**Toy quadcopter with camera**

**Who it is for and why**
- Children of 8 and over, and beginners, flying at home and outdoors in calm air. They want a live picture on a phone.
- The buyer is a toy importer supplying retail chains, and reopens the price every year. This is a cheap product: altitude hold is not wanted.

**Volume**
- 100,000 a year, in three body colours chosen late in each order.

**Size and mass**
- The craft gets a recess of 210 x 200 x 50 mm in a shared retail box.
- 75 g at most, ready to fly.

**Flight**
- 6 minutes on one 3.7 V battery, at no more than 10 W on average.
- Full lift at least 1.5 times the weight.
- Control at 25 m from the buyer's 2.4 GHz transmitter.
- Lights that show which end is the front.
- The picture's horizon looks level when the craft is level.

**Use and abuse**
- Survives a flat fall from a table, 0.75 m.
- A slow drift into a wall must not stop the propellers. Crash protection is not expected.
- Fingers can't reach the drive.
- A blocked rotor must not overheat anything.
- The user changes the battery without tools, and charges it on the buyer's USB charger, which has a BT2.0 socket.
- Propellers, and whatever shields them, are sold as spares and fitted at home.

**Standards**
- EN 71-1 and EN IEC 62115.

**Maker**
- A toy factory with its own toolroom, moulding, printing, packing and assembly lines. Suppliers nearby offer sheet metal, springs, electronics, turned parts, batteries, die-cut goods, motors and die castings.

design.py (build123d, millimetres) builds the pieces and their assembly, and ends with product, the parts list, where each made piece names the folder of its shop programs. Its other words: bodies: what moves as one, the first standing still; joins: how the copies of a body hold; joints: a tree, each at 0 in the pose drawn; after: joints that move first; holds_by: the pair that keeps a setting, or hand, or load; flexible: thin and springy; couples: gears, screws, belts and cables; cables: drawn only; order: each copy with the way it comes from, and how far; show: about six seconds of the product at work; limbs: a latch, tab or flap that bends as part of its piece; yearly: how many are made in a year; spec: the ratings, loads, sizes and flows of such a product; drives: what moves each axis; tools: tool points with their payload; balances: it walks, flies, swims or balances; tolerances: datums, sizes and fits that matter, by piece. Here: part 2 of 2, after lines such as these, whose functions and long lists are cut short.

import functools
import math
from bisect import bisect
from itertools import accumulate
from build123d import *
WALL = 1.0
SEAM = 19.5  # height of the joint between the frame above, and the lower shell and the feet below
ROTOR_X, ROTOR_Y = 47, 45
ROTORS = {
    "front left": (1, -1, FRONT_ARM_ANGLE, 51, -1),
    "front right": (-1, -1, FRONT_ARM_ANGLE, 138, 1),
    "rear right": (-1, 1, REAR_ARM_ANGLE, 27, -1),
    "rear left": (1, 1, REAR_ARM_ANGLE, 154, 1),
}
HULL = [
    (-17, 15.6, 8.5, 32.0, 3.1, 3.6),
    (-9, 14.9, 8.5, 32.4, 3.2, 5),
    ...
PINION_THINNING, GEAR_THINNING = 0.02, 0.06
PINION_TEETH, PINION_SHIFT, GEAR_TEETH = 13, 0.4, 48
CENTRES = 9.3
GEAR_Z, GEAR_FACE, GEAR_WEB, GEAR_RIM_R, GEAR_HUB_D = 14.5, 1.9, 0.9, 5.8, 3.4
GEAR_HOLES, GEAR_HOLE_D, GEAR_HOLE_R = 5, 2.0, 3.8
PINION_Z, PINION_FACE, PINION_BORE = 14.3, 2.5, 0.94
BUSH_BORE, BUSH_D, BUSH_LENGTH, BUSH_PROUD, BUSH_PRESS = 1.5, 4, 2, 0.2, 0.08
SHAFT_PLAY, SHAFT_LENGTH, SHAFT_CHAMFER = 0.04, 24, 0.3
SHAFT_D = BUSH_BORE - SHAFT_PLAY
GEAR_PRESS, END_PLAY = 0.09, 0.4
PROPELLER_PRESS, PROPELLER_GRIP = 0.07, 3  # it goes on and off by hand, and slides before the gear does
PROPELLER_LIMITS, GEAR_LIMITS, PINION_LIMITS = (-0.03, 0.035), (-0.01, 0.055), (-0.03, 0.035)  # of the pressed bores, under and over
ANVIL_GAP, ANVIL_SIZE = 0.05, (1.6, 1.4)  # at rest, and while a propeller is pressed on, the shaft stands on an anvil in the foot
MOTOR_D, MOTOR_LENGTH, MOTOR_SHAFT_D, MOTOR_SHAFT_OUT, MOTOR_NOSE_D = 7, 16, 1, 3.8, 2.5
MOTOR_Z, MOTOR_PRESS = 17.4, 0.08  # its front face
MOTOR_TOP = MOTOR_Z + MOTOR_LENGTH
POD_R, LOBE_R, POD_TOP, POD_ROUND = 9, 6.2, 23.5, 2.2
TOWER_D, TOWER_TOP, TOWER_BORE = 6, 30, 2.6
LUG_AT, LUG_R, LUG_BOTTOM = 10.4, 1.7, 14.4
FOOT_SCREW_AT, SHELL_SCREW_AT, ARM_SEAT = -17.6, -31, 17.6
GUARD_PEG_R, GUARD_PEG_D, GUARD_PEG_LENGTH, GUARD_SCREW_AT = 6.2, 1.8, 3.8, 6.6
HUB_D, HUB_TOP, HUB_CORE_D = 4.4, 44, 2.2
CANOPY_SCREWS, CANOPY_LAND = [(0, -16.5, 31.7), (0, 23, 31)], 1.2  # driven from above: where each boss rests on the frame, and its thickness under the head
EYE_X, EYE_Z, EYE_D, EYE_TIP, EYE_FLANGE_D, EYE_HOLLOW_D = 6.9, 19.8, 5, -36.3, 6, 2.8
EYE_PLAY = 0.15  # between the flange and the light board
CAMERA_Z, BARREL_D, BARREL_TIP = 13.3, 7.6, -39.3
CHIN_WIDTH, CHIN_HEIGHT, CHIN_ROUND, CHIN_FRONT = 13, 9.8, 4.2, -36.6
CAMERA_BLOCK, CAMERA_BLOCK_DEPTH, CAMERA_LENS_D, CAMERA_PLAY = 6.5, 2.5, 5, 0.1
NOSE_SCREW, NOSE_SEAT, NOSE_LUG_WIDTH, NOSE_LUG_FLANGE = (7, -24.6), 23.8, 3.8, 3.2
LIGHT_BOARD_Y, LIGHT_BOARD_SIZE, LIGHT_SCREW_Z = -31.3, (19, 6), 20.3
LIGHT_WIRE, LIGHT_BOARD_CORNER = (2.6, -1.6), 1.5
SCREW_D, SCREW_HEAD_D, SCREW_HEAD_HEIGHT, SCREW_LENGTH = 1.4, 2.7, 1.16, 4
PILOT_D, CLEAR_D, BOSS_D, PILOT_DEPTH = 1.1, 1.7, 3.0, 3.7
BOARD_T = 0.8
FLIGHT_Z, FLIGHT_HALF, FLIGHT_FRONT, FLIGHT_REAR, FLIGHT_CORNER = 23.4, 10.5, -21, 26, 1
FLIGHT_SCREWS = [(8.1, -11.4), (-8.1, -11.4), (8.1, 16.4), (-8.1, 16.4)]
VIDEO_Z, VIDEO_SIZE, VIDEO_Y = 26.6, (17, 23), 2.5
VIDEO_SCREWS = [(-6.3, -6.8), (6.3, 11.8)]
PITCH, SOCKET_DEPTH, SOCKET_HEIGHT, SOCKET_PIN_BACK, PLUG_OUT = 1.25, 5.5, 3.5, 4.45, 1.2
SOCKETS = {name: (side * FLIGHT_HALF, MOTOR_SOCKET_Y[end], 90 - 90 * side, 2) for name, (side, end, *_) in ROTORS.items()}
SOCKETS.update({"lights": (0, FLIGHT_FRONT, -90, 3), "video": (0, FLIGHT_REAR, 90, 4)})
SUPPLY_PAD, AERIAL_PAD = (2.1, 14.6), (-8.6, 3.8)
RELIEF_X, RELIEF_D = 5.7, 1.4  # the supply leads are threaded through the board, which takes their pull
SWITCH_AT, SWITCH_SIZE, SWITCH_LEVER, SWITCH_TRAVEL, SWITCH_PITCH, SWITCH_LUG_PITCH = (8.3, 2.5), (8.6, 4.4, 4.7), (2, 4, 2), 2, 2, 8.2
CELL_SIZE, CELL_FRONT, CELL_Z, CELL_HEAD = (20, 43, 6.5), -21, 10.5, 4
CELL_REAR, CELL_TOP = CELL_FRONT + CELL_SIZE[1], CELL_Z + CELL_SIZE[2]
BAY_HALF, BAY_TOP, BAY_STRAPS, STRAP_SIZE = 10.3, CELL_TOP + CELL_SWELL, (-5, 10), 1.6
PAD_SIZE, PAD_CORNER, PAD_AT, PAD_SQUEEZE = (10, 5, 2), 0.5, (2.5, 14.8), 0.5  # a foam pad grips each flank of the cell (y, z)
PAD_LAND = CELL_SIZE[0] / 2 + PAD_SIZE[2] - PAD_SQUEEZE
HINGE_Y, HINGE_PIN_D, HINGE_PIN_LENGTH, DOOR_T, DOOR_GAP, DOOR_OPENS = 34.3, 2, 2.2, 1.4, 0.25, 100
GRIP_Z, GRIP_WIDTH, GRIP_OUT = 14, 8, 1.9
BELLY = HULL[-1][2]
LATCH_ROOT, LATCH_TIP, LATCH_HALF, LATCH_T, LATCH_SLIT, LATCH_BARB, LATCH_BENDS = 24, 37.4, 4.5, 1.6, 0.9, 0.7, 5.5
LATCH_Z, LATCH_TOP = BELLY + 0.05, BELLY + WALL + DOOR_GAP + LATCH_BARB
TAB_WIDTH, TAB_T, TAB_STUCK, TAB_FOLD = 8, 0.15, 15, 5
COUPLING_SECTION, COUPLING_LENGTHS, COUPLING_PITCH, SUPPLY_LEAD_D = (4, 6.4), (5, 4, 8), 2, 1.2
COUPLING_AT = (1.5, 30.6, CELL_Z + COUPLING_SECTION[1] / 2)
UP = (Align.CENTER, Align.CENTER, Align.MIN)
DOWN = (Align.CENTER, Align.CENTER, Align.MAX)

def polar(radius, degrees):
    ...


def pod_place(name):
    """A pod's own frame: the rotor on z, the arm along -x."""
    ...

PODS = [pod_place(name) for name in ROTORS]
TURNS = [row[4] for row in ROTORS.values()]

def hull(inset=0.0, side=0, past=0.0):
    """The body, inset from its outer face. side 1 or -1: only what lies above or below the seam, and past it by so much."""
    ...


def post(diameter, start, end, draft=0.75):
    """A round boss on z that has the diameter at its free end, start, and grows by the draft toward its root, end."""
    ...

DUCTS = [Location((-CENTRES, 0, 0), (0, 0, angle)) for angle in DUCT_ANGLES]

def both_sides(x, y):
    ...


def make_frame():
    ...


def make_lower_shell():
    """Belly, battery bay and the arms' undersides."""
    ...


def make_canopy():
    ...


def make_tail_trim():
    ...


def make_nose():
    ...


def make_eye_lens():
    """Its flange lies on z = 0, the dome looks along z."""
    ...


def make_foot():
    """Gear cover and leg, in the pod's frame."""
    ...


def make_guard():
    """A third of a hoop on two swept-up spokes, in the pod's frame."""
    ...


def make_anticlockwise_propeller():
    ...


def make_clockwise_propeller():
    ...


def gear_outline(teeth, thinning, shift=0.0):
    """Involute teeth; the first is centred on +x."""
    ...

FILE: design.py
def make_spur_gear():
    """In the pod's frame; the hub carries the rotor's lift against the lower bush."""
    hub_top = SEAM - BUSH_PROUD - END_PLAY + ANVIL_GAP
    with BuildPart() as gear:
        extrude(Pos(0, 0, GEAR_Z) * gear_outline(GEAR_TEETH, GEAR_THINNING), GEAR_FACE, dir=(0, 0, 1))
        add(post(2 * GEAR_RIM_R, GEAR_Z + GEAR_WEB, hub_top, 3), mode=Mode.SUBTRACT)
        add(post(GEAR_HUB_D, hub_top, GEAR_Z + GEAR_WEB))
        with PolarLocations(GEAR_HOLE_R, GEAR_HOLES):
            add(post(GEAR_HOLE_D, GEAR_Z - 1, GEAR_Z + 2, 0), mode=Mode.SUBTRACT)
        add(post(SHAFT_D - GEAR_PRESS, GEAR_Z - 1, hub_top + 1, 0), mode=Mode.SUBTRACT)
        chamfer(gear.edges().filter_by(GeomType.CIRCLE).group_by(Axis.Z)[-1].sort_by(SortBy.LENGTH)[0], 0.3)
    return gear.part


def make_pinion():
    """Pressed on the knurl of the 1 mm motor shaft; the foot's floor keeps it in mesh."""
    with BuildPart() as pinion:
        extrude(gear_outline(PINION_TEETH, PINION_THINNING, PINION_SHIFT), PINION_FACE, dir=(0, 0, 1))
        with Locations((0, 0, PINION_FACE)):
            CounterSinkHole(PINION_BORE / 2, PINION_BORE / 2 + 0.25, counter_sink_angle=70)
    return pinion.part


def make_rotor_shaft():
    """Hardened and ground; knurled over SHAFT_KNURLS and drawn plain; its lower end lies flush with the gear."""
    with BuildPart() as shaft:
        Cylinder(SHAFT_D / 2, SHAFT_LENGTH, align=UP)
        chamfer(shaft.edges().filter_by(GeomType.CIRCLE), SHAFT_CHAMFER)
    return shaft.part


def make_battery_door():
    """Swings up on two pins, clear of the cell's way; the latch in the belly catches its lower edge."""
    with BuildPart() as door:
        add(hull(WALL + DOOR_GAP, -1))
        with Locations((0, HINGE_Y, SEAM)):
            Box(40, DOOR_T, 30, mode=Mode.INTERSECT)
            # Between the pins the top edge is no thicker than the door, so that the supply leads pass over the cell
            pin_x = HULL[-1][1] - 0.1 - HINGE_PIN_LENGTH / 2
            Cylinder(DOOR_T / 2, 2 * pin_x, rotation=(0, 90, 0))
            with Locations(*both_sides(pin_x, 0)):
                Cylinder(HINGE_PIN_D / 2, HINGE_PIN_LENGTH, rotation=(0, 90, 0))
        # Grip for a fingernail
        with BuildSketch(Plane.XZ.offset(-HINGE_Y)):
            with Locations((0, GRIP_Z)):
                SlotOverall(GRIP_WIDTH, 1.5)
        extrude(amount=-GRIP_OUT, taper=3)
    return door.part


def make_cell_pad():
    """Self-adhesive foam, drawn at its free thickness."""
    with BuildPart() as pad:
        with BuildSketch():
            RectangleRounded(*PAD_SIZE[:2], PAD_CORNER)
        extrude(amount=PAD_SIZE[2])
    return pad.part


# Boards


def socket_place(name):
    """A header's frame on the flight board's underside: its mouth on the origin, facing +x."""
    x, y, way, _ = SOCKETS[name]
    return Location((x, y, FLIGHT_Z), (0, 0, way))


def poles(count, pitch=PITCH):
    return [(k - (count - 1) / 2) * pitch for k in range(count)]


def make_flight_board():
    with BuildPart() as board:
        with BuildSketch():
            with Locations((0, (FLIGHT_FRONT + FLIGHT_REAR) / 2)):
                RectangleRounded(2 * FLIGHT_HALF, FLIGHT_REAR - FLIGHT_FRONT, FLIGHT_CORNER)
            with Locations(*FLIGHT_SCREWS):
                Circle(CLEAR_D / 2, mode=Mode.SUBTRACT)
            for x, y, way, count in SOCKETS.values():
                with Locations(Location((x, y), way)):
                    with Locations(*[(-SOCKET_PIN_BACK, v) for v in poles(count)]):
                        Circle(0.25, mode=Mode.SUBTRACT)
            with Locations(*[(SWITCH_AT[0], SWITCH_AT[1] + v) for v in poles(3, SWITCH_PITCH)], *both_sides(*SUPPLY_PAD)):
                Circle(0.45, mode=Mode.SUBTRACT)
            with Locations(*[(SWITCH_AT[0], SWITCH_AT[1] + v) for v in poles(2, SWITCH_LUG_PITCH)]):
                Circle(0.75, mode=Mode.SUBTRACT)
            with Locations(*both_sides(RELIEF_X, SUPPLY_PAD[1])):
                Circle(RELIEF_D / 2, mode=Mode.SUBTRACT)
        extrude(amount=BOARD_T)
    return board.part


def make_light_board():
    with BuildPart() as board:
        with BuildSketch():
            RectangleRounded(*LIGHT_BOARD_SIZE, LIGHT_BOARD_CORNER)
            with Locations((0, LIGHT_SCREW_Z - EYE_Z)):
                Circle(CLEAR_D / 2, mode=Mode.SUBTRACT)
        extrude(amount=BOARD_T)
    return board.part


# Bought pieces


def make_screw():
    r, length = SCREW_HEAD_D / 2, SCREW_LENGTH
    with BuildPart() as screw:
        with BuildSketch(Plane.XZ):
            Polygon((0, -length), (0.15, -length), (SCREW_D / 2, 0.8 * SCREW_D - length), (SCREW_D / 2, 0), (r, 0), (r, 0.67), (0.7 * r, SCREW_HEAD_HEIGHT), (0, SCREW_HEAD_HEIGHT))
        revolve()
        with Locations((0, 0, SCREW_HEAD_HEIGHT)):
            Box(1.4, 0.3, 1.2, mode=Mode.SUBTRACT)
            Box(0.3, 1.4, 1.2, mode=Mode.SUBTRACT)
    return screw.part


def make_bush():
    with BuildPart() as bush:
        Cylinder(BUSH_D / 2, BUSH_LENGTH, align=UP)
        Hole(BUSH_BORE / 2)
        chamfer(bush.edges().filter_by(GeomType.CIRCLE), 0.15)
    return bush.part


def motor_can():
    """The front face lies on z = 0 and the shaft points down."""
    with BuildPart() as can:
        Cylinder(MOTOR_D / 2, MOTOR_LENGTH, align=UP)
        fillet(can.edges().group_by(Axis.Z)[0], 0.4)
        Cylinder(MOTOR_NOSE_D / 2, 0.5, align=DOWN)
        with Locations((0, 0, MOTOR_LENGTH)):
            Cylinder(MOTOR_D / 2 - 0.5, 0.8, mode=Mode.SUBTRACT)  # the brush cap lies inside the rim
        with Locations((0, 0, -0.5)):
            Cylinder(MOTOR_SHAFT_D / 2 + 0.03, MOTOR_LENGTH - 1.5, align=UP, mode=Mode.SUBTRACT)
    return can.part


def motor_shaft():
    with BuildPart() as shaft:
        with Locations((0, 0, -MOTOR_SHAFT_OUT)):
            Cylinder(MOTOR_SHAFT_D / 2, MOTOR_SHAFT_OUT + MOTOR_LENGTH - 2.1, align=UP)
        chamfer(shaft.edges().group_by(Axis.Z)[0], 0.1)
    return shaft.part


def make_clockwise_motor_can():
    return motor_can()


def make_clockwise_motor_shaft():
    return motor_shaft()


def make_anticlockwise_motor_can():
    return motor_can()


def make_anticlockwise_motor_shaft():
    return motor_shaft()


def plug_nose(count, tight=0.0):
    """The part of a 1.25 mm plug that enters its header, with the key on one side."""
    with BuildPart() as nose:
        with BuildSketch(Plane.YZ):
            with Locations((0, -SOCKET_HEIGHT / 2)):
                Rectangle((count - 1) * PITCH + 1.9 + tight, 2.3)
                with Locations((0, -1.3)):
                    Rectangle(1.0, 0.4)
        extrude(amount=-3.0)
    return nose.part


def header(count):
    with BuildPart() as socket:
        Box(SOCKET_DEPTH, (count - 1) * PITCH + 3, SOCKET_HEIGHT, align=(Align.MAX, Align.CENTER, Align.MAX))
        add(plug_nose(count), mode=Mode.SUBTRACT)
        with Locations(*[(-SOCKET_PIN_BACK, v) for v in poles(count)]):
            Box(0.32, 0.32, 1.7, align=UP)
    return socket.part


def plug(count):
    with BuildPart() as housing:
        add(plug_nose(count, 0.02))
        with Locations((0, 0, -SOCKET_HEIGHT / 2)):
            Box(PLUG_OUT, (count - 1) * PITCH + 3, 3.0, align=(Align.MIN, Align.CENTER, Align.CENTER))
    return housing.part


def make_two_pole_socket():
    return header(2)


def make_two_pole_plug():
    return plug(2)


def make_three_pole_socket():
    return header(3)


def make_three_pole_plug():
    return plug(3)


def make_four_pole_socket():
    return header(4)


def make_four_pole_plug():
    return plug(4)


def make_power_switch():
    """It hangs under z = 0; the lever looks along +x and slides along y."""
    length, depth, height = SWITCH_SIZE
    with BuildPart() as body:
        Box(depth, length, height, align=DOWN)
        with Locations((depth / 2, 0, -height / 2)):
            Box(2, SWITCH_LEVER[0] + SWITCH_TRAVEL, SWITCH_LEVER[2] + 0.2, mode=Mode.SUBTRACT)
        with Locations(*[(0, v) for v in poles(3, SWITCH_PITCH)]):
            Box(0.4, 0.6, 2, align=UP)
        with Locations(*[(0, v) for v in poles(2, SWITCH_LUG_PITCH)]):
            Box(1.2, 0.3, 2, align=UP)
    return body.part


def make_power_switch_lever():
    width, reach, height = SWITCH_LEVER
    with BuildPart() as lever:
        with Locations((SWITCH_SIZE[1] / 2 - 0.95, -SWITCH_TRAVEL / 2, -SWITCH_SIZE[2] / 2)):
            Box(reach + 0.95, width, height, align=(Align.MIN, Align.CENTER, Align.CENTER))
    return lever.part


def make_cell():
    """The pouch; its front end lies on y = 0, its underside on z = 0."""
    width, length, height = CELL_SIZE
    with BuildPart() as cell:
        Box(width, length - CELL_HEAD, height, align=(Align.CENTER, Align.MIN, Align.MIN))
        fillet(cell.edges().filter_by(Axis.Y), 0.3 * height)
        fillet(cell.faces().sort_by(Axis.Y)[0].edges(), 0.9)
    return cell.part


def make_cell_head():
    """Protection board under tape; the cell's two leads leave it."""
    width, length, height = CELL_SIZE
    with BuildPart() as head:
        with Locations((0, length, 0)):
            Box(width, CELL_HEAD, height, align=(Align.CENTER, Align.MAX, Align.MIN))
        fillet(head.edges().filter_by(Axis.Y), 0.3 * height)
    return head.part


def make_cell_tab():
    """A pull tab of tape under the pouch, folded round the plug; unfolded it reaches 8 mm out of the tail."""
    start, end = CELL_SIZE[1] - TAB_STUCK, HINGE_Y - DOOR_T / 2 - DOOR_GAP - CELL_FRONT
    low, high = -TAB_T / 2, COUPLING_SECTION[1] + 2 * TAB_T
    with BuildPart() as tab:
        with BuildSketch(Plane.YZ):
            with BuildLine() as fold:
                FilletPolyline((start, low), (end, low), (end, high), (end - TAB_FOLD, high), radius=0.6)
            trace(fold.edges(), TAB_T)
        extrude(amount=TAB_WIDTH / 2, both=True)
    return tab.part


def coupling_nose(tight=0.0):
    """The part of the cell's plug that enters the socket along -x; two bevels are its key."""
    with BuildPart() as nose:
        with BuildSketch(Plane.YZ) as section:
            Rectangle(COUPLING_SECTION[0] - 1.2, COUPLING_SECTION[1] - 1.2 + tight)
            chamfer(section.vertices().group_by(Axis.X)[0], 0.8)
        extrude(amount=-COUPLING_LENGTHS[1])
    return nose.part


def make_cell_plug():
    with BuildPart() as body:
        Box(COUPLING_LENGTHS[0], *COUPLING_SECTION, align=(Align.MIN, Align.CENTER, Align.CENTER))
        add(coupling_nose(0.02))
    return body.part


def make_supply_socket():
    with BuildPart() as socket:
        Box(COUPLING_LENGTHS[2], *COUPLING_SECTION, align=(Align.MAX, Align.CENTER, Align.CENTER))
        add(coupling_nose(), mode=Mode.SUBTRACT)
    return socket.part


def make_camera_head():
    """Sensor block behind z = 0, lens barrel ahead of it."""
    reach = CHIN_FRONT + WALL - BARREL_TIP - 0.5
    with BuildPart() as head:
        with BuildSketch():
            RectangleRounded(CAMERA_BLOCK, CAMERA_BLOCK, 1)
        extrude(amount=-CAMERA_BLOCK_DEPTH)
        Cylinder(CAMERA_LENS_D / 2, reach, align=UP)
        with Locations((0, 0, reach)):
            Cone(1.4, 2.0, 0.6, align=DOWN, mode=Mode.SUBTRACT)
    return head.part


def make_camera_lens():
    seat = CHIN_FRONT + WALL - BARREL_TIP - 1.1
    with BuildPart() as lens:
        with BuildSketch(Plane.XZ):
            with BuildLine():
                Polyline((0, seat + 0.8), (0, seat), (1.4, seat), (1.4, seat + 0.3))
                TangentArc((0, seat + 0.8), (1.4, seat + 0.3), tangent=(1, 0))
            make_face()
        revolve()
    return lens.part


def make_video_board():
    """The camera unit's board: video and Wi-Fi chips, memory and crystal on top, the flat lead's socket below."""
    width, length = VIDEO_SIZE
    with BuildPart() as board:
        with BuildSketch():
            with Locations((0, VIDEO_Y)):
                RectangleRounded(width, length, 1)
            with Locations(*VIDEO_SCREWS):
                Circle(CLEAR_D / 2, mode=Mode.SUBTRACT)
        extrude(amount=BOARD_T)
        for x, y, size in ((1.5, -2.5, (7, 7, 0.9)), (-3.5, 7.5, (5, 5, 0.9)), (3.6, 5.6, (4, 5, 1.4)), (-5.4, 0.5, (2.5, 3.2, 0.7))):
            with Locations((x, y, BOARD_T)):
                Box(*size, align=UP)
        with Locations((2.2, VIDEO_Y - length / 2 + 1.7)):
            Box(8, 3, 1, align=DOWN)
    return board.part


def from_below(x, y, z):
    """A screw that is driven upward, its head bearing on z."""
    return Location((x, y, z), (180, 0, 0))


def in_nose(x, y, z):
    """A piece whose z looks ahead."""
    return Location(Plane((x, y, z), (1, 0, 0), (0, -1, 0)))


ROTOR_PLACES = [Location((side * ROTOR_X, end * ROTOR_Y, 0), (0, 0, blades)) for side, end, _, blades, _ in ROTORS.values()]
MOTOR_PLACES = [pod * Pos(-CENTRES, 0, MOTOR_Z) for pod in PODS]
TWO_POLE_PLACES = [socket_place(name) for name in ROTORS]

if __name__ == "__main__":
    foot, guard, eye_lens, spur_gear, pinion = make_foot(), make_guard(), make_eye_lens(), make_spur_gear(), make_pinion()
    clockwise_propeller, anticlockwise_propeller = make_clockwise_propeller(), make_anticlockwise_propeller()
    clockwise_motor_can, clockwise_motor_shaft = make_clockwise_motor_can(), make_clockwise_motor_shaft()
    anticlockwise_motor_can, anticlockwise_motor_shaft = make_anticlockwise_motor_can(), make_anticlockwise_motor_shaft()
    rotor_shaft, bush, cell_pad = make_rotor_shaft(), make_bush(), make_cell_pad()
    two_pole_socket, two_pole_plug, screw = make_two_pole_socket(), make_two_pole_plug(), make_screw()
    cell_place, camera_place = Pos(0, CELL_FRONT, CELL_Z), in_nose(0, CHIN_FRONT + WALL, CAMERA_Z)
    assembly = Compound(children=[
        Location() * make_frame(),  # Frame-1
        Location() * make_lower_shell(),  # Lower shell-1
        Location() * make_canopy(),  # Canopy-1
        Location() * make_tail_trim(),  # Tail trim-1
        Location() * make_nose(),  # Nose-1
        Location() * make_battery_door(),  # Battery door-1
        *[in_nose(x, LIGHT_BOARD_Y - EYE_PLAY, EYE_Z) * eye_lens for x in (EYE_X, -EYE_X)],  # Eye lens
        *[pod * foot for pod in PODS],  # Foot
        *[pod * guard for pod in PODS],  # Guard
        *[place * clockwise_propeller for place, turn in zip(ROTOR_PLACES, TURNS) if turn < 0],  # Clockwise propeller
        *[place * anticlockwise_propeller for place, turn in zip(ROTOR_PLACES, TURNS) if turn > 0],  # Anticlockwise propeller
        *[pod * Pos(0, 0, GEAR_Z) * rotor_shaft for pod in PODS],  # Rotor shaft
        *[pod * spur_gear for pod in PODS],  # Spur gear
        *[pod * Pos(-CENTRES, 0, PINION_Z) * Rot(0, 0, 180) * pinion for pod in PODS],  # Pinion
        *[pod * Pos(0, 0, z) * bush for z in (SEAM - BUSH_PROUD, TOWER_TOP + BUSH_PROUD - BUSH_LENGTH) for pod in PODS],  # Bush
        *[place * clockwise_motor_can for place, turn in zip(MOTOR_PLACES, TURNS) if turn < 0],  # Clockwise motor can
        *[place * clockwise_motor_shaft for place, turn in zip(MOTOR_PLACES, TURNS) if turn < 0],  # Clockwise motor shaft
        *[place * anticlockwise_motor_can for place, turn in zip(MOTOR_PLACES, TURNS) if turn > 0],  # Anticlockwise motor can
        *[place * anticlockwise_motor_shaft for place, turn in zip(MOTOR_PLACES, TURNS) if turn > 0],  # Anticlockwise motor shaft
        Pos(0, 0, FLIGHT_Z) * make_flight_board(),  # Flight board-1
        *[place * two_pole_socket for place in TWO_POLE_PLACES],  # Two-pole socket
        *[place * two_pole_plug for place in TWO_POLE_PLACES],  # Two-pole plug
        socket_place("lights") * make_three_pole_socket(),  # Three-pole socket-1
        socket_place("lights") * make_three_pole_plug(),  # Three-pole plug-1
        socket_place("video") * make_four_pole_socket(),  # Four-pole socket-1
        socket_place("video") * make_four_pole_plug(),  # Four-pole plug-1
        Pos(*SWITCH_AT, FLIGHT_Z) * make_power_switch(),  # Power switch-1
        Pos(*SWITCH_AT, FLIGHT_Z) * make_power_switch_lever(),  # Power switch lever-1
        in_nose(0, LIGHT_BOARD_Y + BOARD_T, EYE_Z) * make_light_board(),  # Light board-1
        Pos(0, 0, VIDEO_Z) * make_video_board(),  # Video board-1
        camera_place * make_camera_head(),  # Camera head-1
        camera_place * make_camera_lens(),  # Camera lens-1
        cell_place * make_cell(),  # Cell-1
        cell_place * make_cell_head(),  # Cell head-1
        cell_place * make_cell_tab(),  # Cell tab-1
        Pos(*COUPLING_AT) * make_cell_plug(),  # Cell plug-1
        Pos(*COUPLING_AT) * make_supply_socket(),  # Supply socket-1
        *[Location(Plane((way * PAD_LAND, *PAD_AT), (0, 1, 0), (-way, 0, 0))) * cell_pad for way in (1, -1)],  # Cell pad
        in_nose(0, LIGHT_BOARD_Y + BOARD_T, LIGHT_SCREW_Z) * Rot(180, 0, 0) * screw,  # Screw-1
        *[from_below(x, y, NOSE_SEAT) * screw for x, y in both_sides(*NOSE_SCREW)],  # Screw
        *[Pos(x, y, z + CANOPY_LAND) * screw for x, y, z in CANOPY_SCREWS],  # Screw
        *[from_below(x, y, VIDEO_Z) * screw for x, y in VIDEO_SCREWS],  # Screw
        *[from_below(x, y, FLIGHT_Z) * screw for x, y in FLIGHT_SCREWS],  # Screw
        *[pod * from_below(SHELL_SCREW_AT, 0, ARM_SEAT) * screw for pod in PODS],  # Screw
        *[pod * from_below(FOOT_SCREW_AT, 0, ARM_SEAT) * screw for pod in PODS],  # Screw
        *[pod * Pos(LUG_AT, 0, SEAM + WALL) * screw for pod in PODS],  # Screw
        *[pod * Pos(GUARD_SCREW_AT, 0, POD_TOP + WALL) * screw for pod in PODS],  # Screw
    ])


def spot(place, point, way=None):
    """A point of a cable, given in a piece's own frame."""
    at = (place * Pos(*point)).position
    return ["airframe", [round(v, 2) for v in at], *([[round(v, 3) for v in (place * Pos(*way)).position - place.position]] if way else [])]


def cable(d, colour, *spots):
    return {"d": d, "finish": f"{colour} plastic", "through": list(spots)}


def in_plug(name, v):
    return spot(socket_place(name), (PLUG_OUT, v, -SOCKET_HEIGHT / 2), (-1, 0, 0))


def motor_lead(name, way, pole, colour):
    """From the brush cap down the duct on the side way, and along the arm past both screw bosses to the plug; pole 1 is plus."""
    pod = pod_place(name)
    duct = pod * DUCTS[way < 0]
    return cable(0.6, colour, spot(duct, (1.2, 0, MOTOR_TOP - 0.1), (1, 0, 0.45)), spot(duct, (3.2, 0, MOTOR_TOP + 0.45), (1, 0, -0.2)), spot(duct, (4.3, 0, MOTOR_TOP - 1.5), (0, 0, -1)),
                 spot(duct, (4.2, 0, POD_TOP - 0.5), (0, 0, -1)), spot(pod, (-14.5, way * 2.1, SEAM + 0.8), (-1, 0, 0)), spot(pod, (FOOT_SCREW_AT - 1, way * 2.1, SEAM + 0.8), (-1, 0, 0)),
                 spot(pod, (SHELL_SCREW_AT, way * 2.35, SEAM + 1.3), (-1, 0, 0)), spot(pod, (-38, way * 1.0, SEAM + 1.9 + 0.35 * (pole - way))), in_plug(name, pole * PITCH / 2))


def into_coupling(way, pole):
    """A lead's half turn from behind the cell into the plug (way 1) or the socket (-1); pole 1 is plus."""
    x, y, z = COUPLING_AT
    x, z, radius = x + (COUPLING_LENGTHS[0] if way > 0 else -COUPLING_LENGTHS[2]), z + pole * COUPLING_PITCH / 2, 3 * SUPPLY_LEAD_D
    return [((x, y - 2 * radius, z), (way, 0, 0)), ((x + way * radius, y - radius, z), (0, 1, 0)), ((x, y, z), (-way, 0, 0))]


def supply_lead(pole, colour):
    """From its pad through the board and aft over the cell; straightened, it brings the socket 12 mm out of the tail."""
    x, y = SUPPLY_PAD
    top, over = FLIGHT_Z + BOARD_T, BAY_TOP + 0.8
    way = [((pole * x, y, top), (0, 0, 1)), ((pole * (x + RELIEF_X) / 2, y, top + 1.4), (pole, 0, 0)), ((pole * RELIEF_X, y, top - 0.2), (0, 0, -1)), ((pole * RELIEF_X, y, FLIGHT_Z - 0.3), (0, 0, -1))]
    if pole > 0:
        way += [((RELIEF_X, y + 4.4, over), (0, 1, 0)), ((RELIEF_X - 0.3, CELL_REAR, over), (-0.2, 1, 0)), ((1, CELL_REAR + 4.6, CELL_TOP + 0.4), (-1, 0, -0.3))]
    else:
        way += [((-1.6, y + 1.8, over), (1, 0.5, 0)), ((2.8, CELL_REAR - 1, over), (0.2, 1, 0)), ((0.5, CELL_REAR + 3.9, CELL_TOP - 1.8), (-0.7, 0.1, -0.7))]
    return cable(SUPPLY_LEAD_D, colour, *[spot(HERE, *stop) for stop in way + into_coupling(-1, pole)])


def cell_lead(pole, colour):
    """The cell's own lead, from its head to its plug; straightened, it brings the plug out of the tail."""
    way = into_coupling(1, pole)
    return cable(SUPPLY_LEAD_D, colour, *[spot(HERE, *stop) for stop in [((-3, CELL_REAR, way[0][0][2]), (1, 0.6, 0)), *way]])


HERE = Location()
VIDEO_FRONT, VIDEO_REAR = VIDEO_Y - VIDEO_SIZE[1] / 2, VIDEO_Y + VIDEO_SIZE[1] / 2
CAMERA_BACK = CHIN_FRONT + WALL + CAMERA_BLOCK_DEPTH
LEAD_COLOURS = {-1: ("red", "blue"), 1: ("white", "black")}  # plus and minus, by the hand of the motor
PROPELLERS, CANS, ARMATURES = [[f"{hand} {piece}-{k}" for k in (1, 2) for hand in ("Clockwise", "Anticlockwise")] for piece in ("propeller", "motor can", "motor shaft")]
NUMBERED = list(enumerate(ROTORS, 1))
BELOW, ABOVE, AHEAD, BEHIND = [0, 0, -1], [0, 0, 1], [0, -1, 0], [0, 1, 0]
# The motors are bought in two hands, as seen on the shaft's end; shaft down and through one gear stage, each turns the propeller of its own hand
MOTOR = "0716 coreless brushed motor, 7 x 16, short knurled shaft 1 x 3.8, 3.7 V 1.1 A, 50000 rpm"
CLOCKWISE_MOTOR, ANTICLOCKWISE_MOTOR = MOTOR + ", clockwise, red and blue leads", MOTOR + ", anticlockwise, white and black leads"
# Pouch, head, pull tab and plug are one bought cell; its electrodes and its thermistor end on the protection board under the tape
CELL = "lithium polymer pouch cell 652040, 3.7 V, 0.4 Ah, 25C, with protection board, thermistor, pull tab, AWG 22 leads and BT2.0 plug"
# The camera unit is a video board with no sensor of its own, and a lens head on a flat lead
CAMERA = "Wi-Fi camera unit, 0.3 megapixel, 2.4 GHz, 3.7 V 0.25 A"
SWITCH = "SK12 side-lever slide switch, SPDT, 2 mm travel, 50 V 0.5 A"
BLACK = "#2e2f33 plastic"


def copies(name, first, last):
    return [f"{name}-{k}" for k in range(first, last + 1)]


def step(put, way, travel):
    return {"put": [put] if isinstance(put, str) else put, "from": way, "travel": travel}


def gauged_bore(z, limits):
    return {"features": [{"at": [0, 0, z], "size": list(limits)}]}


def plug_step(copy, name):
    return {"put": [copy], "path": [[round(v, 2) for v in (*polar(3.2, SOCKETS[name][2]), 0)], [0, 0, -15]]}


HEADERS = [*copies("Two-pole socket", 1, 4), "Three-pole socket-1", "Four-pole socket-1"]

product = {
    "name": "Falcon toy quadcopter with camera",
    "yearly": 100000,
    "pieces": {
        "Frame": {"folder": "frame", "material": "ABS", "finish": BLACK},
        "Lower shell": {"folder": "lower_shell", "material": "ABS", "finish": BLACK},
        "Canopy": {"folder": "canopy", "material": "ABS", "finish": "#1c2c96 plastic"},
        "Tail trim": {"folder": "tail_trim", "material": "ABS", "finish": "#a9abb0 plastic"},
        "Nose": {"folder": "nose", "material": "ABS", "finish": BLACK},
        "Battery door": {"folder": "battery_door", "material": "ABS", "finish": BLACK},
        "Eye lens": {"folder": "eye_lens", "material": "PC", "finish": "#6ec1f5 plastic"},
        "Foot": {"folder": "foot", "material": "ABS", "finish": BLACK},
        "Guard": {"folder": "guard", "material": "ABS", "finish": BLACK},
        "Clockwise propeller": {"folder": "clockwise_propeller", "material": "PP", "finish": "#3e3f43 plastic"},
        "Anticlockwise propeller": {"folder": "anticlockwise_propeller", "material": "PP", "finish": "#3e3f43 plastic"},
        "Rotor shaft": {"folder": "rotor_shaft", "material": "stainless steel 420", "finish": "stainless steel"},
        "Spur gear": {"folder": "spur_gear", "material": "acetal (POM)", "finish": "white plastic"},
        "Pinion": {"folder": "pinion", "material": "PA6", "finish": "#e8dfc0 plastic"},
        "Cell pad": {"folder": "cell_pad", "material": "foam", "finish": "black foam"},
        "Flight board": {"folder": "flight_board", "material": "FR4", "finish": "green plastic"},
        "Light board": {"folder": "light_board", "material": "FR4", "finish": "green plastic"},
        "Bush": {"bought": "sintered bronze bush 1.5 x 4 x 2", "material": "sintered bronze", "finish": "bronze", "grams": 0.14},
        "Clockwise motor can": {"bought": CLOCKWISE_MOTOR, "material": "steel, nickel plated", "finish": "nickel", "grams": 2.7},
        "Clockwise motor shaft": {"bought": CLOCKWISE_MOTOR, "material": "stainless steel", "finish": "steel", "grams": 0.15},
        "Anticlockwise motor can": {"bought": ANTICLOCKWISE_MOTOR, "material": "steel, nickel plated", "finish": "nickel", "grams": 2.7},
        "Anticlockwise motor shaft": {"bought": ANTICLOCKWISE_MOTOR, "material": "stainless steel", "finish": "steel", "grams": 0.15},
        "Two-pole socket": {"bought": "wire-to-board header 1.25 mm, 2 poles, right angle, keyed", "material": "PA6", "finish": "#efe9d8 plastic", "grams": 0.06},
        "Two-pole plug": {"bought": "crimp plug 1.25 mm, 2 poles, keyed", "material": "PA6", "finish": "white plastic", "grams": 0.04},
        "Three-pole socket": {"bought": "wire-to-board header 1.25 mm, 3 poles, right angle, keyed", "material": "PA6", "finish": "#efe9d8 plastic", "grams": 0.08},
        "Three-pole plug": {"bought": "crimp plug 1.25 mm, 3 poles, keyed", "material": "PA6", "finish": "white plastic", "grams": 0.05},
        "Four-pole socket": {"bought": "wire-to-board header 1.25 mm, 4 poles, right angle, keyed", "material": "PA6", "finish": "#efe9d8 plastic", "grams": 0.1},
        "Four-pole plug": {"bought": "crimp plug 1.25 mm, 4 poles, keyed", "material": "PA6", "finish": "white plastic", "grams": 0.07},
        "Power switch": {"bought": SWITCH, "material": "zinc steel", "finish": "zinc steel", "grams": 0.24},
        "Power switch lever": {"bought": SWITCH, "material": "pom", "finish": "black plastic", "grams": 0.04},
        "Video board": {"bought": CAMERA, "material": "FR4", "finish": "#1f4f8f plastic", "grams": 2.2},
        "Camera head": {"bought": CAMERA + ", lens head", "material": "PC", "finish": "black plastic", "grams": 0.5},
        "Camera lens": {"bought": CAMERA + ", lens head", "material": "glass", "finish": "#9db4d8 plastic", "grams": 0.01},
        "Cell": {"bought": CELL, "material": "foil pouch, lithium polymer", "finish": "silver foil", "grams": 10.2},
        "Cell head": {"bought": CELL, "material": "circuit board under polyimide tape", "finish": "yellow tape", "grams": 0.8},
        "Cell tab": {"bought": CELL, "material": "PET", "finish": "white plastic", "grams": 0.04, "flexible": True},
        "Cell plug": {"bought": CELL, "material": "PA6", "finish": "white plastic", "grams": 0.25},
        "Supply socket": {"bought": "BT2.0 battery socket on AWG 22 leads, 2 poles, keyed, 9 A, 15 A peak", "material": "PA6", "finish": "white plastic", "grams": 0.3},
        "Screw": {"bought": f"TAPPING {SCREW_D}x{SCREW_LENGTH}"},
    },
    "bodies": {
        "airframe": ["Frame-1"],
        **{f"{name} rotor": [PROPELLERS[k - 1], f"Rotor shaft-{k}", f"Spur gear-{k}"] for k, name in NUMBERED},
        **{f"{name} armature": [ARMATURES[k - 1], f"Pinion-{k}"] for k, name in NUMBERED},
        "door": ["Battery door-1"],
        "switch lever": ["Power switch lever-1"],
    },
    "joins": [
        *[[copy, "Frame-1", "press"] for copy in copies("Bush", 1, 8) + CANS],
        *[[copy, f"Rotor shaft-{k}", "press"] for k, _ in NUMBERED for copy in (PROPELLERS[k - 1], f"Spur gear-{k}")],
        *[[f"Pinion-{k}", ARMATURES[k - 1], "press"] for k, _ in NUMBERED],
        ["Tail trim-1", "Frame-1", "glue"],
        ["Camera head-1", "Nose-1", "glue"],
        *[[copy, "Lower shell-1", "glue"] for copy in copies("Cell pad", 1, 2)],
        ["Cell tab-1", "Cell-1", "glue"],  # the cell comes with its tab stuck on
        ["Camera lens-1", "Camera head-1", "glue"],  # the lens comes fixed in its head
        *[[copy, "Flight board-1", "solder"] for copy in HEADERS + ["Power switch-1"]],
        # The plugs hold by their contacts' friction, and pull out by hand
        *[[f"Two-pole plug-{k}", f"Two-pole socket-{k}", "press"] for k, _ in NUMBERED],
        ["Three-pole plug-1", "Three-pole socket-1", "press"],
        ["Four-pole plug-1", "Four-pole socket-1", "press"],
        ["Supply socket-1", "Cell plug-1", "press"],
    ],
    # Only their grip holds propellers, gears and pinions: the core pins are ground to suit, and the bores are gauged
    "tolerances": {
        **{f"{hand} propeller": gauged_bore(GEAR_Z + SHAFT_LENGTH - PROPELLER_GRIP / 2, PROPELLER_LIMITS) for hand in ("Clockwise", "Anticlockwise")},
        "Spur gear": gauged_bore(GEAR_Z + GEAR_FACE, GEAR_LIMITS),
        "Pinion": gauged_bore(PINION_FACE / 2, PINION_LIMITS),
    },

    "joints": [
        *[{"name": f"{name} rotor", "type": "hinge", "on": "airframe", "moves": f"{name} rotor", "at": spot(pod_place(name), (0, 0, TOWER_TOP))[1], "axis": [0, 0, 1]} for name in ROTORS],
        *[{"name": f"{name} motor", "type": "hinge", "on": "airframe", "moves": f"{name} armature", "at": spot(place, (0, 0, 0))[1], "axis": [0, 0, 1]} for name, place in zip(ROTORS, MOTOR_PLACES)],
        {"name": "door", "type": "hinge", "on": "airframe", "moves": "door", "at": [0, HINGE_Y, SEAM], "axis": [1, 0, 0], "range": [0, DOOR_OPENS],
         "after": {"latch": LATCH_BENDS}, "holds_by": ["Battery door-1", "Lower shell-1"]},
        {"name": "power", "type": "slide", "on": "airframe", "moves": "switch lever", "at": [SWITCH_AT[0] + SWITCH_SIZE[1] / 2, SWITCH_AT[1], FLIGHT_Z - SWITCH_SIZE[2] / 2], "axis": [0, 1, 0],
         "range": [0, SWITCH_TRAVEL], "holds_by": ["Power switch lever-1", "Power switch-1"]},
    ],
    "limbs": [{"name": "latch", "of": "Lower shell-1", "at": [0, LATCH_ROOT, LATCH_Z + LATCH_T / 2], "axis": [-1, 0, 0], "range": [0, LATCH_BENDS],
               "box": [[-LATCH_HALF - LATCH_SLIT / 2, LATCH_ROOT + 0.05, BELLY - 0.5], [LATCH_HALF + LATCH_SLIT / 2, LATCH_TIP + 0.5, LATCH_TOP + 0.3]]}],
    "couples": [{"follows": f"{name} motor", "drive": f"{name} rotor", "ratio": -GEAR_TEETH / PINION_TEETH, "between": [f"Pinion-{k}", f"Spur gear-{k}"]} for k, name in NUMBERED],
    # At the rotor: 1.3 mN m at 7,700 rpm in hover. Full power gives 10,500 rpm at 3.7 V and over 11,000 on a charged cell, with more than 2.1 mN m
    "drives": [{"joint": f"{name} rotor", "by": [CANS[k - 1], ARMATURES[k - 1]], "rated": 0.0013, "peak": 0.0021, "speed": 66000, "brake": False} for k, name in NUMBERED],
    "tools": [{"on": "Camera head-1", "at": [0, BARREL_TIP + 0.5, CAMERA_Z], "payload_kg": 0}],
    "balances": True,
    # Rails: VBAT, 3.7 V from the cell, 10 A at most, through AWG 22 leads and the BT2.0 plug (9 A, 15 A peak): feeds the four motors directly,
    #        not through the switch, 1.1 A each at full power; 2.1 A in all in hover and 4.8 A in a climb.
    #        VSW, VBAT behind the power switch, 0.5 A at most: feeds the camera unit (0.25 A), the eyes (20 mA) and the regulator.
    #        +3V0 from the regulator, 40 mA: controller, inertial sensor and radio.
    # Motors: low-side MOSFETs Q1 to Q4 (5 A) with flyback diodes, plugs J1 to J4 (2 A with two poles on AWG 28), two leads each along the arms.
    #        A blocked motor would draw 4 A: its resettable fuse, F1 to F4 (holds 1.5 A, trips at 3 A), cuts it off, even if the MOSFET has failed short.
    #        At part throttle it draws less: a shunt for each motor lets the controller stop all four when one draws over half its blocked current for 0.3 s.
    # Eyes: Q5, plug J5 (three poles, the middle one empty), two leads to the light board. Camera unit: plug J6 (supply and serial link), flat lead to the lens head.
    # Inertial sensor and radio sit on the flight board; this model has no altitude hold, and so no barometer.
    # Switched off, the gates' pull-downs hold all motors off; the stop control is on the transmitter.
    "cables": [
        *[motor_lead(name, -turn * pole, pole, colour) for name, turn in zip(ROTORS, TURNS) for pole, colour in zip((1, -1), LEAD_COLOURS[turn])],
        *[lead(pole, colour) for lead in (supply_lead, cell_lead) for pole, colour in ((1, "red"), (-1, "black"))],
        *[cable(0.6, colour, spot(HERE, (way * LIGHT_WIRE[0], LIGHT_BOARD_Y + BOARD_T, EYE_Z + LIGHT_WIRE[1]), (0, 1, 0)), in_plug("lights", way * PITCH)) for way, colour in ((1, "red"), (-1, "black"))],
        *[cable(0.6, colour, spot(HERE, (-1.3 * v, VIDEO_REAR - 1.5, VIDEO_Z - 0.3), (0, 1, 0)), spot(HERE, (-math.copysign(1.7, v) - 0.7 * v, CANOPY_SCREWS[1][1], VIDEO_Z - 0.8), (0, 1, 0)),
                spot(HERE, (-1.3 * v, FLIGHT_REAR + PLUG_OUT + 0.2, VIDEO_Z - 0.8), (0, 1, 0)), spot(HERE, (-1.1 * v, FLIGHT_REAR + PLUG_OUT + 2.5, FLIGHT_Z + 0.4), (0, 0, -1)), in_plug("video", v))
          for v, colour in zip(poles(4), ("red", "black", "yellow", "white"))],
        cable(0.3, "orange", spot(HERE, (0, CAMERA_BACK, CAMERA_Z), (0, 1, 0)), spot(HERE, (3.4, FLIGHT_FRONT - 2.4, SEAM), (0, 0.2, 1)), spot(HERE, (3.4, FLIGHT_FRONT + 2, VIDEO_Z - 0.8), (0, 1, 0)),
              spot(HERE, (2.2, VIDEO_FRONT + 0.2, VIDEO_Z - 0.5), (0, 1, 0))),
        # Quarter-wave aerial of the receiver
        cable(0.5, "white", spot(HERE, (*AERIAL_PAD, FLIGHT_Z), (0, 0, -1)), spot(HERE, (-10.6, AERIAL_PAD[1] - 4, SEAM + 0.6), (0, -1, 0)), spot(HERE, (-11.8, AERIAL_PAD[1] - 28, SEAM - 0.5), (0, -1, 0))),
    ],
    "order": [
        {"put": ["Frame-1"]},
        step(copies("Bush", 1, 4), BELOW, 6),
        step(copies("Bush", 5, 8), ABOVE, 10),
        *[{"group": f"motor {k}", "steps": [{"put": [CANS[k - 1], ARMATURES[k - 1]]}, step(f"Pinion-{k}", BELOW, 5)]} for k, _ in NUMBERED],
        *[step(f"@motor {k}", BELOW, 20) for k, _ in NUMBERED],
        *[{"group": f"spindle {k}", "steps": [{"put": [f"Spur gear-{k}"]}, step(f"Rotor shaft-{k}", ABOVE, 6)]} for k, _ in NUMBERED],
        *[step(f"@spindle {k}", BELOW, 26) for k, _ in NUMBERED],
        {"group": "nose", "steps": [{"put": ["Nose-1"]}, step(copies("Eye lens", 1, 2), BEHIND, 15), step(["Camera head-1", "Camera lens-1"], BEHIND, 18),
                                    step("Light board-1", BEHIND, 10), step("Screw-1", BEHIND, 13)]},
        step("@nose", AHEAD, 12),
        step(copies("Screw", 2, 3), BELOW, 20),
        step("Tail trim-1", ABOVE, 12),
        step("Video board-1", BELOW, 22),
        step(copies("Screw", 6, 7), BELOW, 22),
        {"group": "controller", "steps": [{"put": ["Flight board-1"]}, step(HEADERS, BELOW, 5), step(["Power switch-1", "Power switch lever-1"], BELOW, 5)]},
        step("@controller", BELOW, 20),
        step(copies("Screw", 8, 11), BELOW, 20),
        *[plug_step(f"Two-pole plug-{k}", name) for k, name in NUMBERED],
        plug_step("Three-pole plug-1", "lights"),
        plug_step("Four-pole plug-1", "video"),
        {"group": "battery", "steps": [{"put": ["Cell-1", "Cell head-1", "Cell tab-1", "Cell plug-1"]}, step("Supply socket-1", [-1, 0, 0], 14)]},
        {"group": "belly", "steps": [{"put": ["Lower shell-1"]}, step(copies("Cell pad", 1, 2), ABOVE, 10), step("@battery", BEHIND, 60), step("Battery door-1", ABOVE, 12)]},
        step("@belly", BELOW, 15),
        step(copies("Screw", 12, 15), BELOW, 15),
        step(copies("Foot", 1, 4), BELOW, 12),
        step(copies("Screw", 16, 19), BELOW, 22),
        step(copies("Screw", 20, 23), ABOVE, 20),
        step(copies("Guard", 1, 4), ABOVE, 22),
        step(copies("Screw", 24, 27), ABOVE, 16),
        # The order's colour is chosen only here
        step("Canopy-1", ABOVE, 15),
        step(copies("Screw", 4, 5), ABOVE, 16),
        # Dot to dot; each foot stands on the bench, and its anvil takes the push
        step(PROPELLERS, ABOVE, 12),
    ],
    "show": [
        {"move": {"power": SWITCH_TRAVEL}, "seconds": 0.4},
        {"light": True, "seconds": 0.4},
        *[{"move": {f"{name} rotor": turn * 360 * n for name, turn, n in zip(ROTORS, TURNS, totals)}, "seconds": 1.3, "steady": True}
          for totals in ((2, 2, 2, 2), (5, 5, 6, 6), (9, 8, 9, 10), (13, 11, 13, 13))],
    ],
    "spec": {"grams": 60, "size": [187, 184, HUB_TOP], "volts": 3.7, "watts": 10, "run_hours": 0.1, "use": "toy"},
}
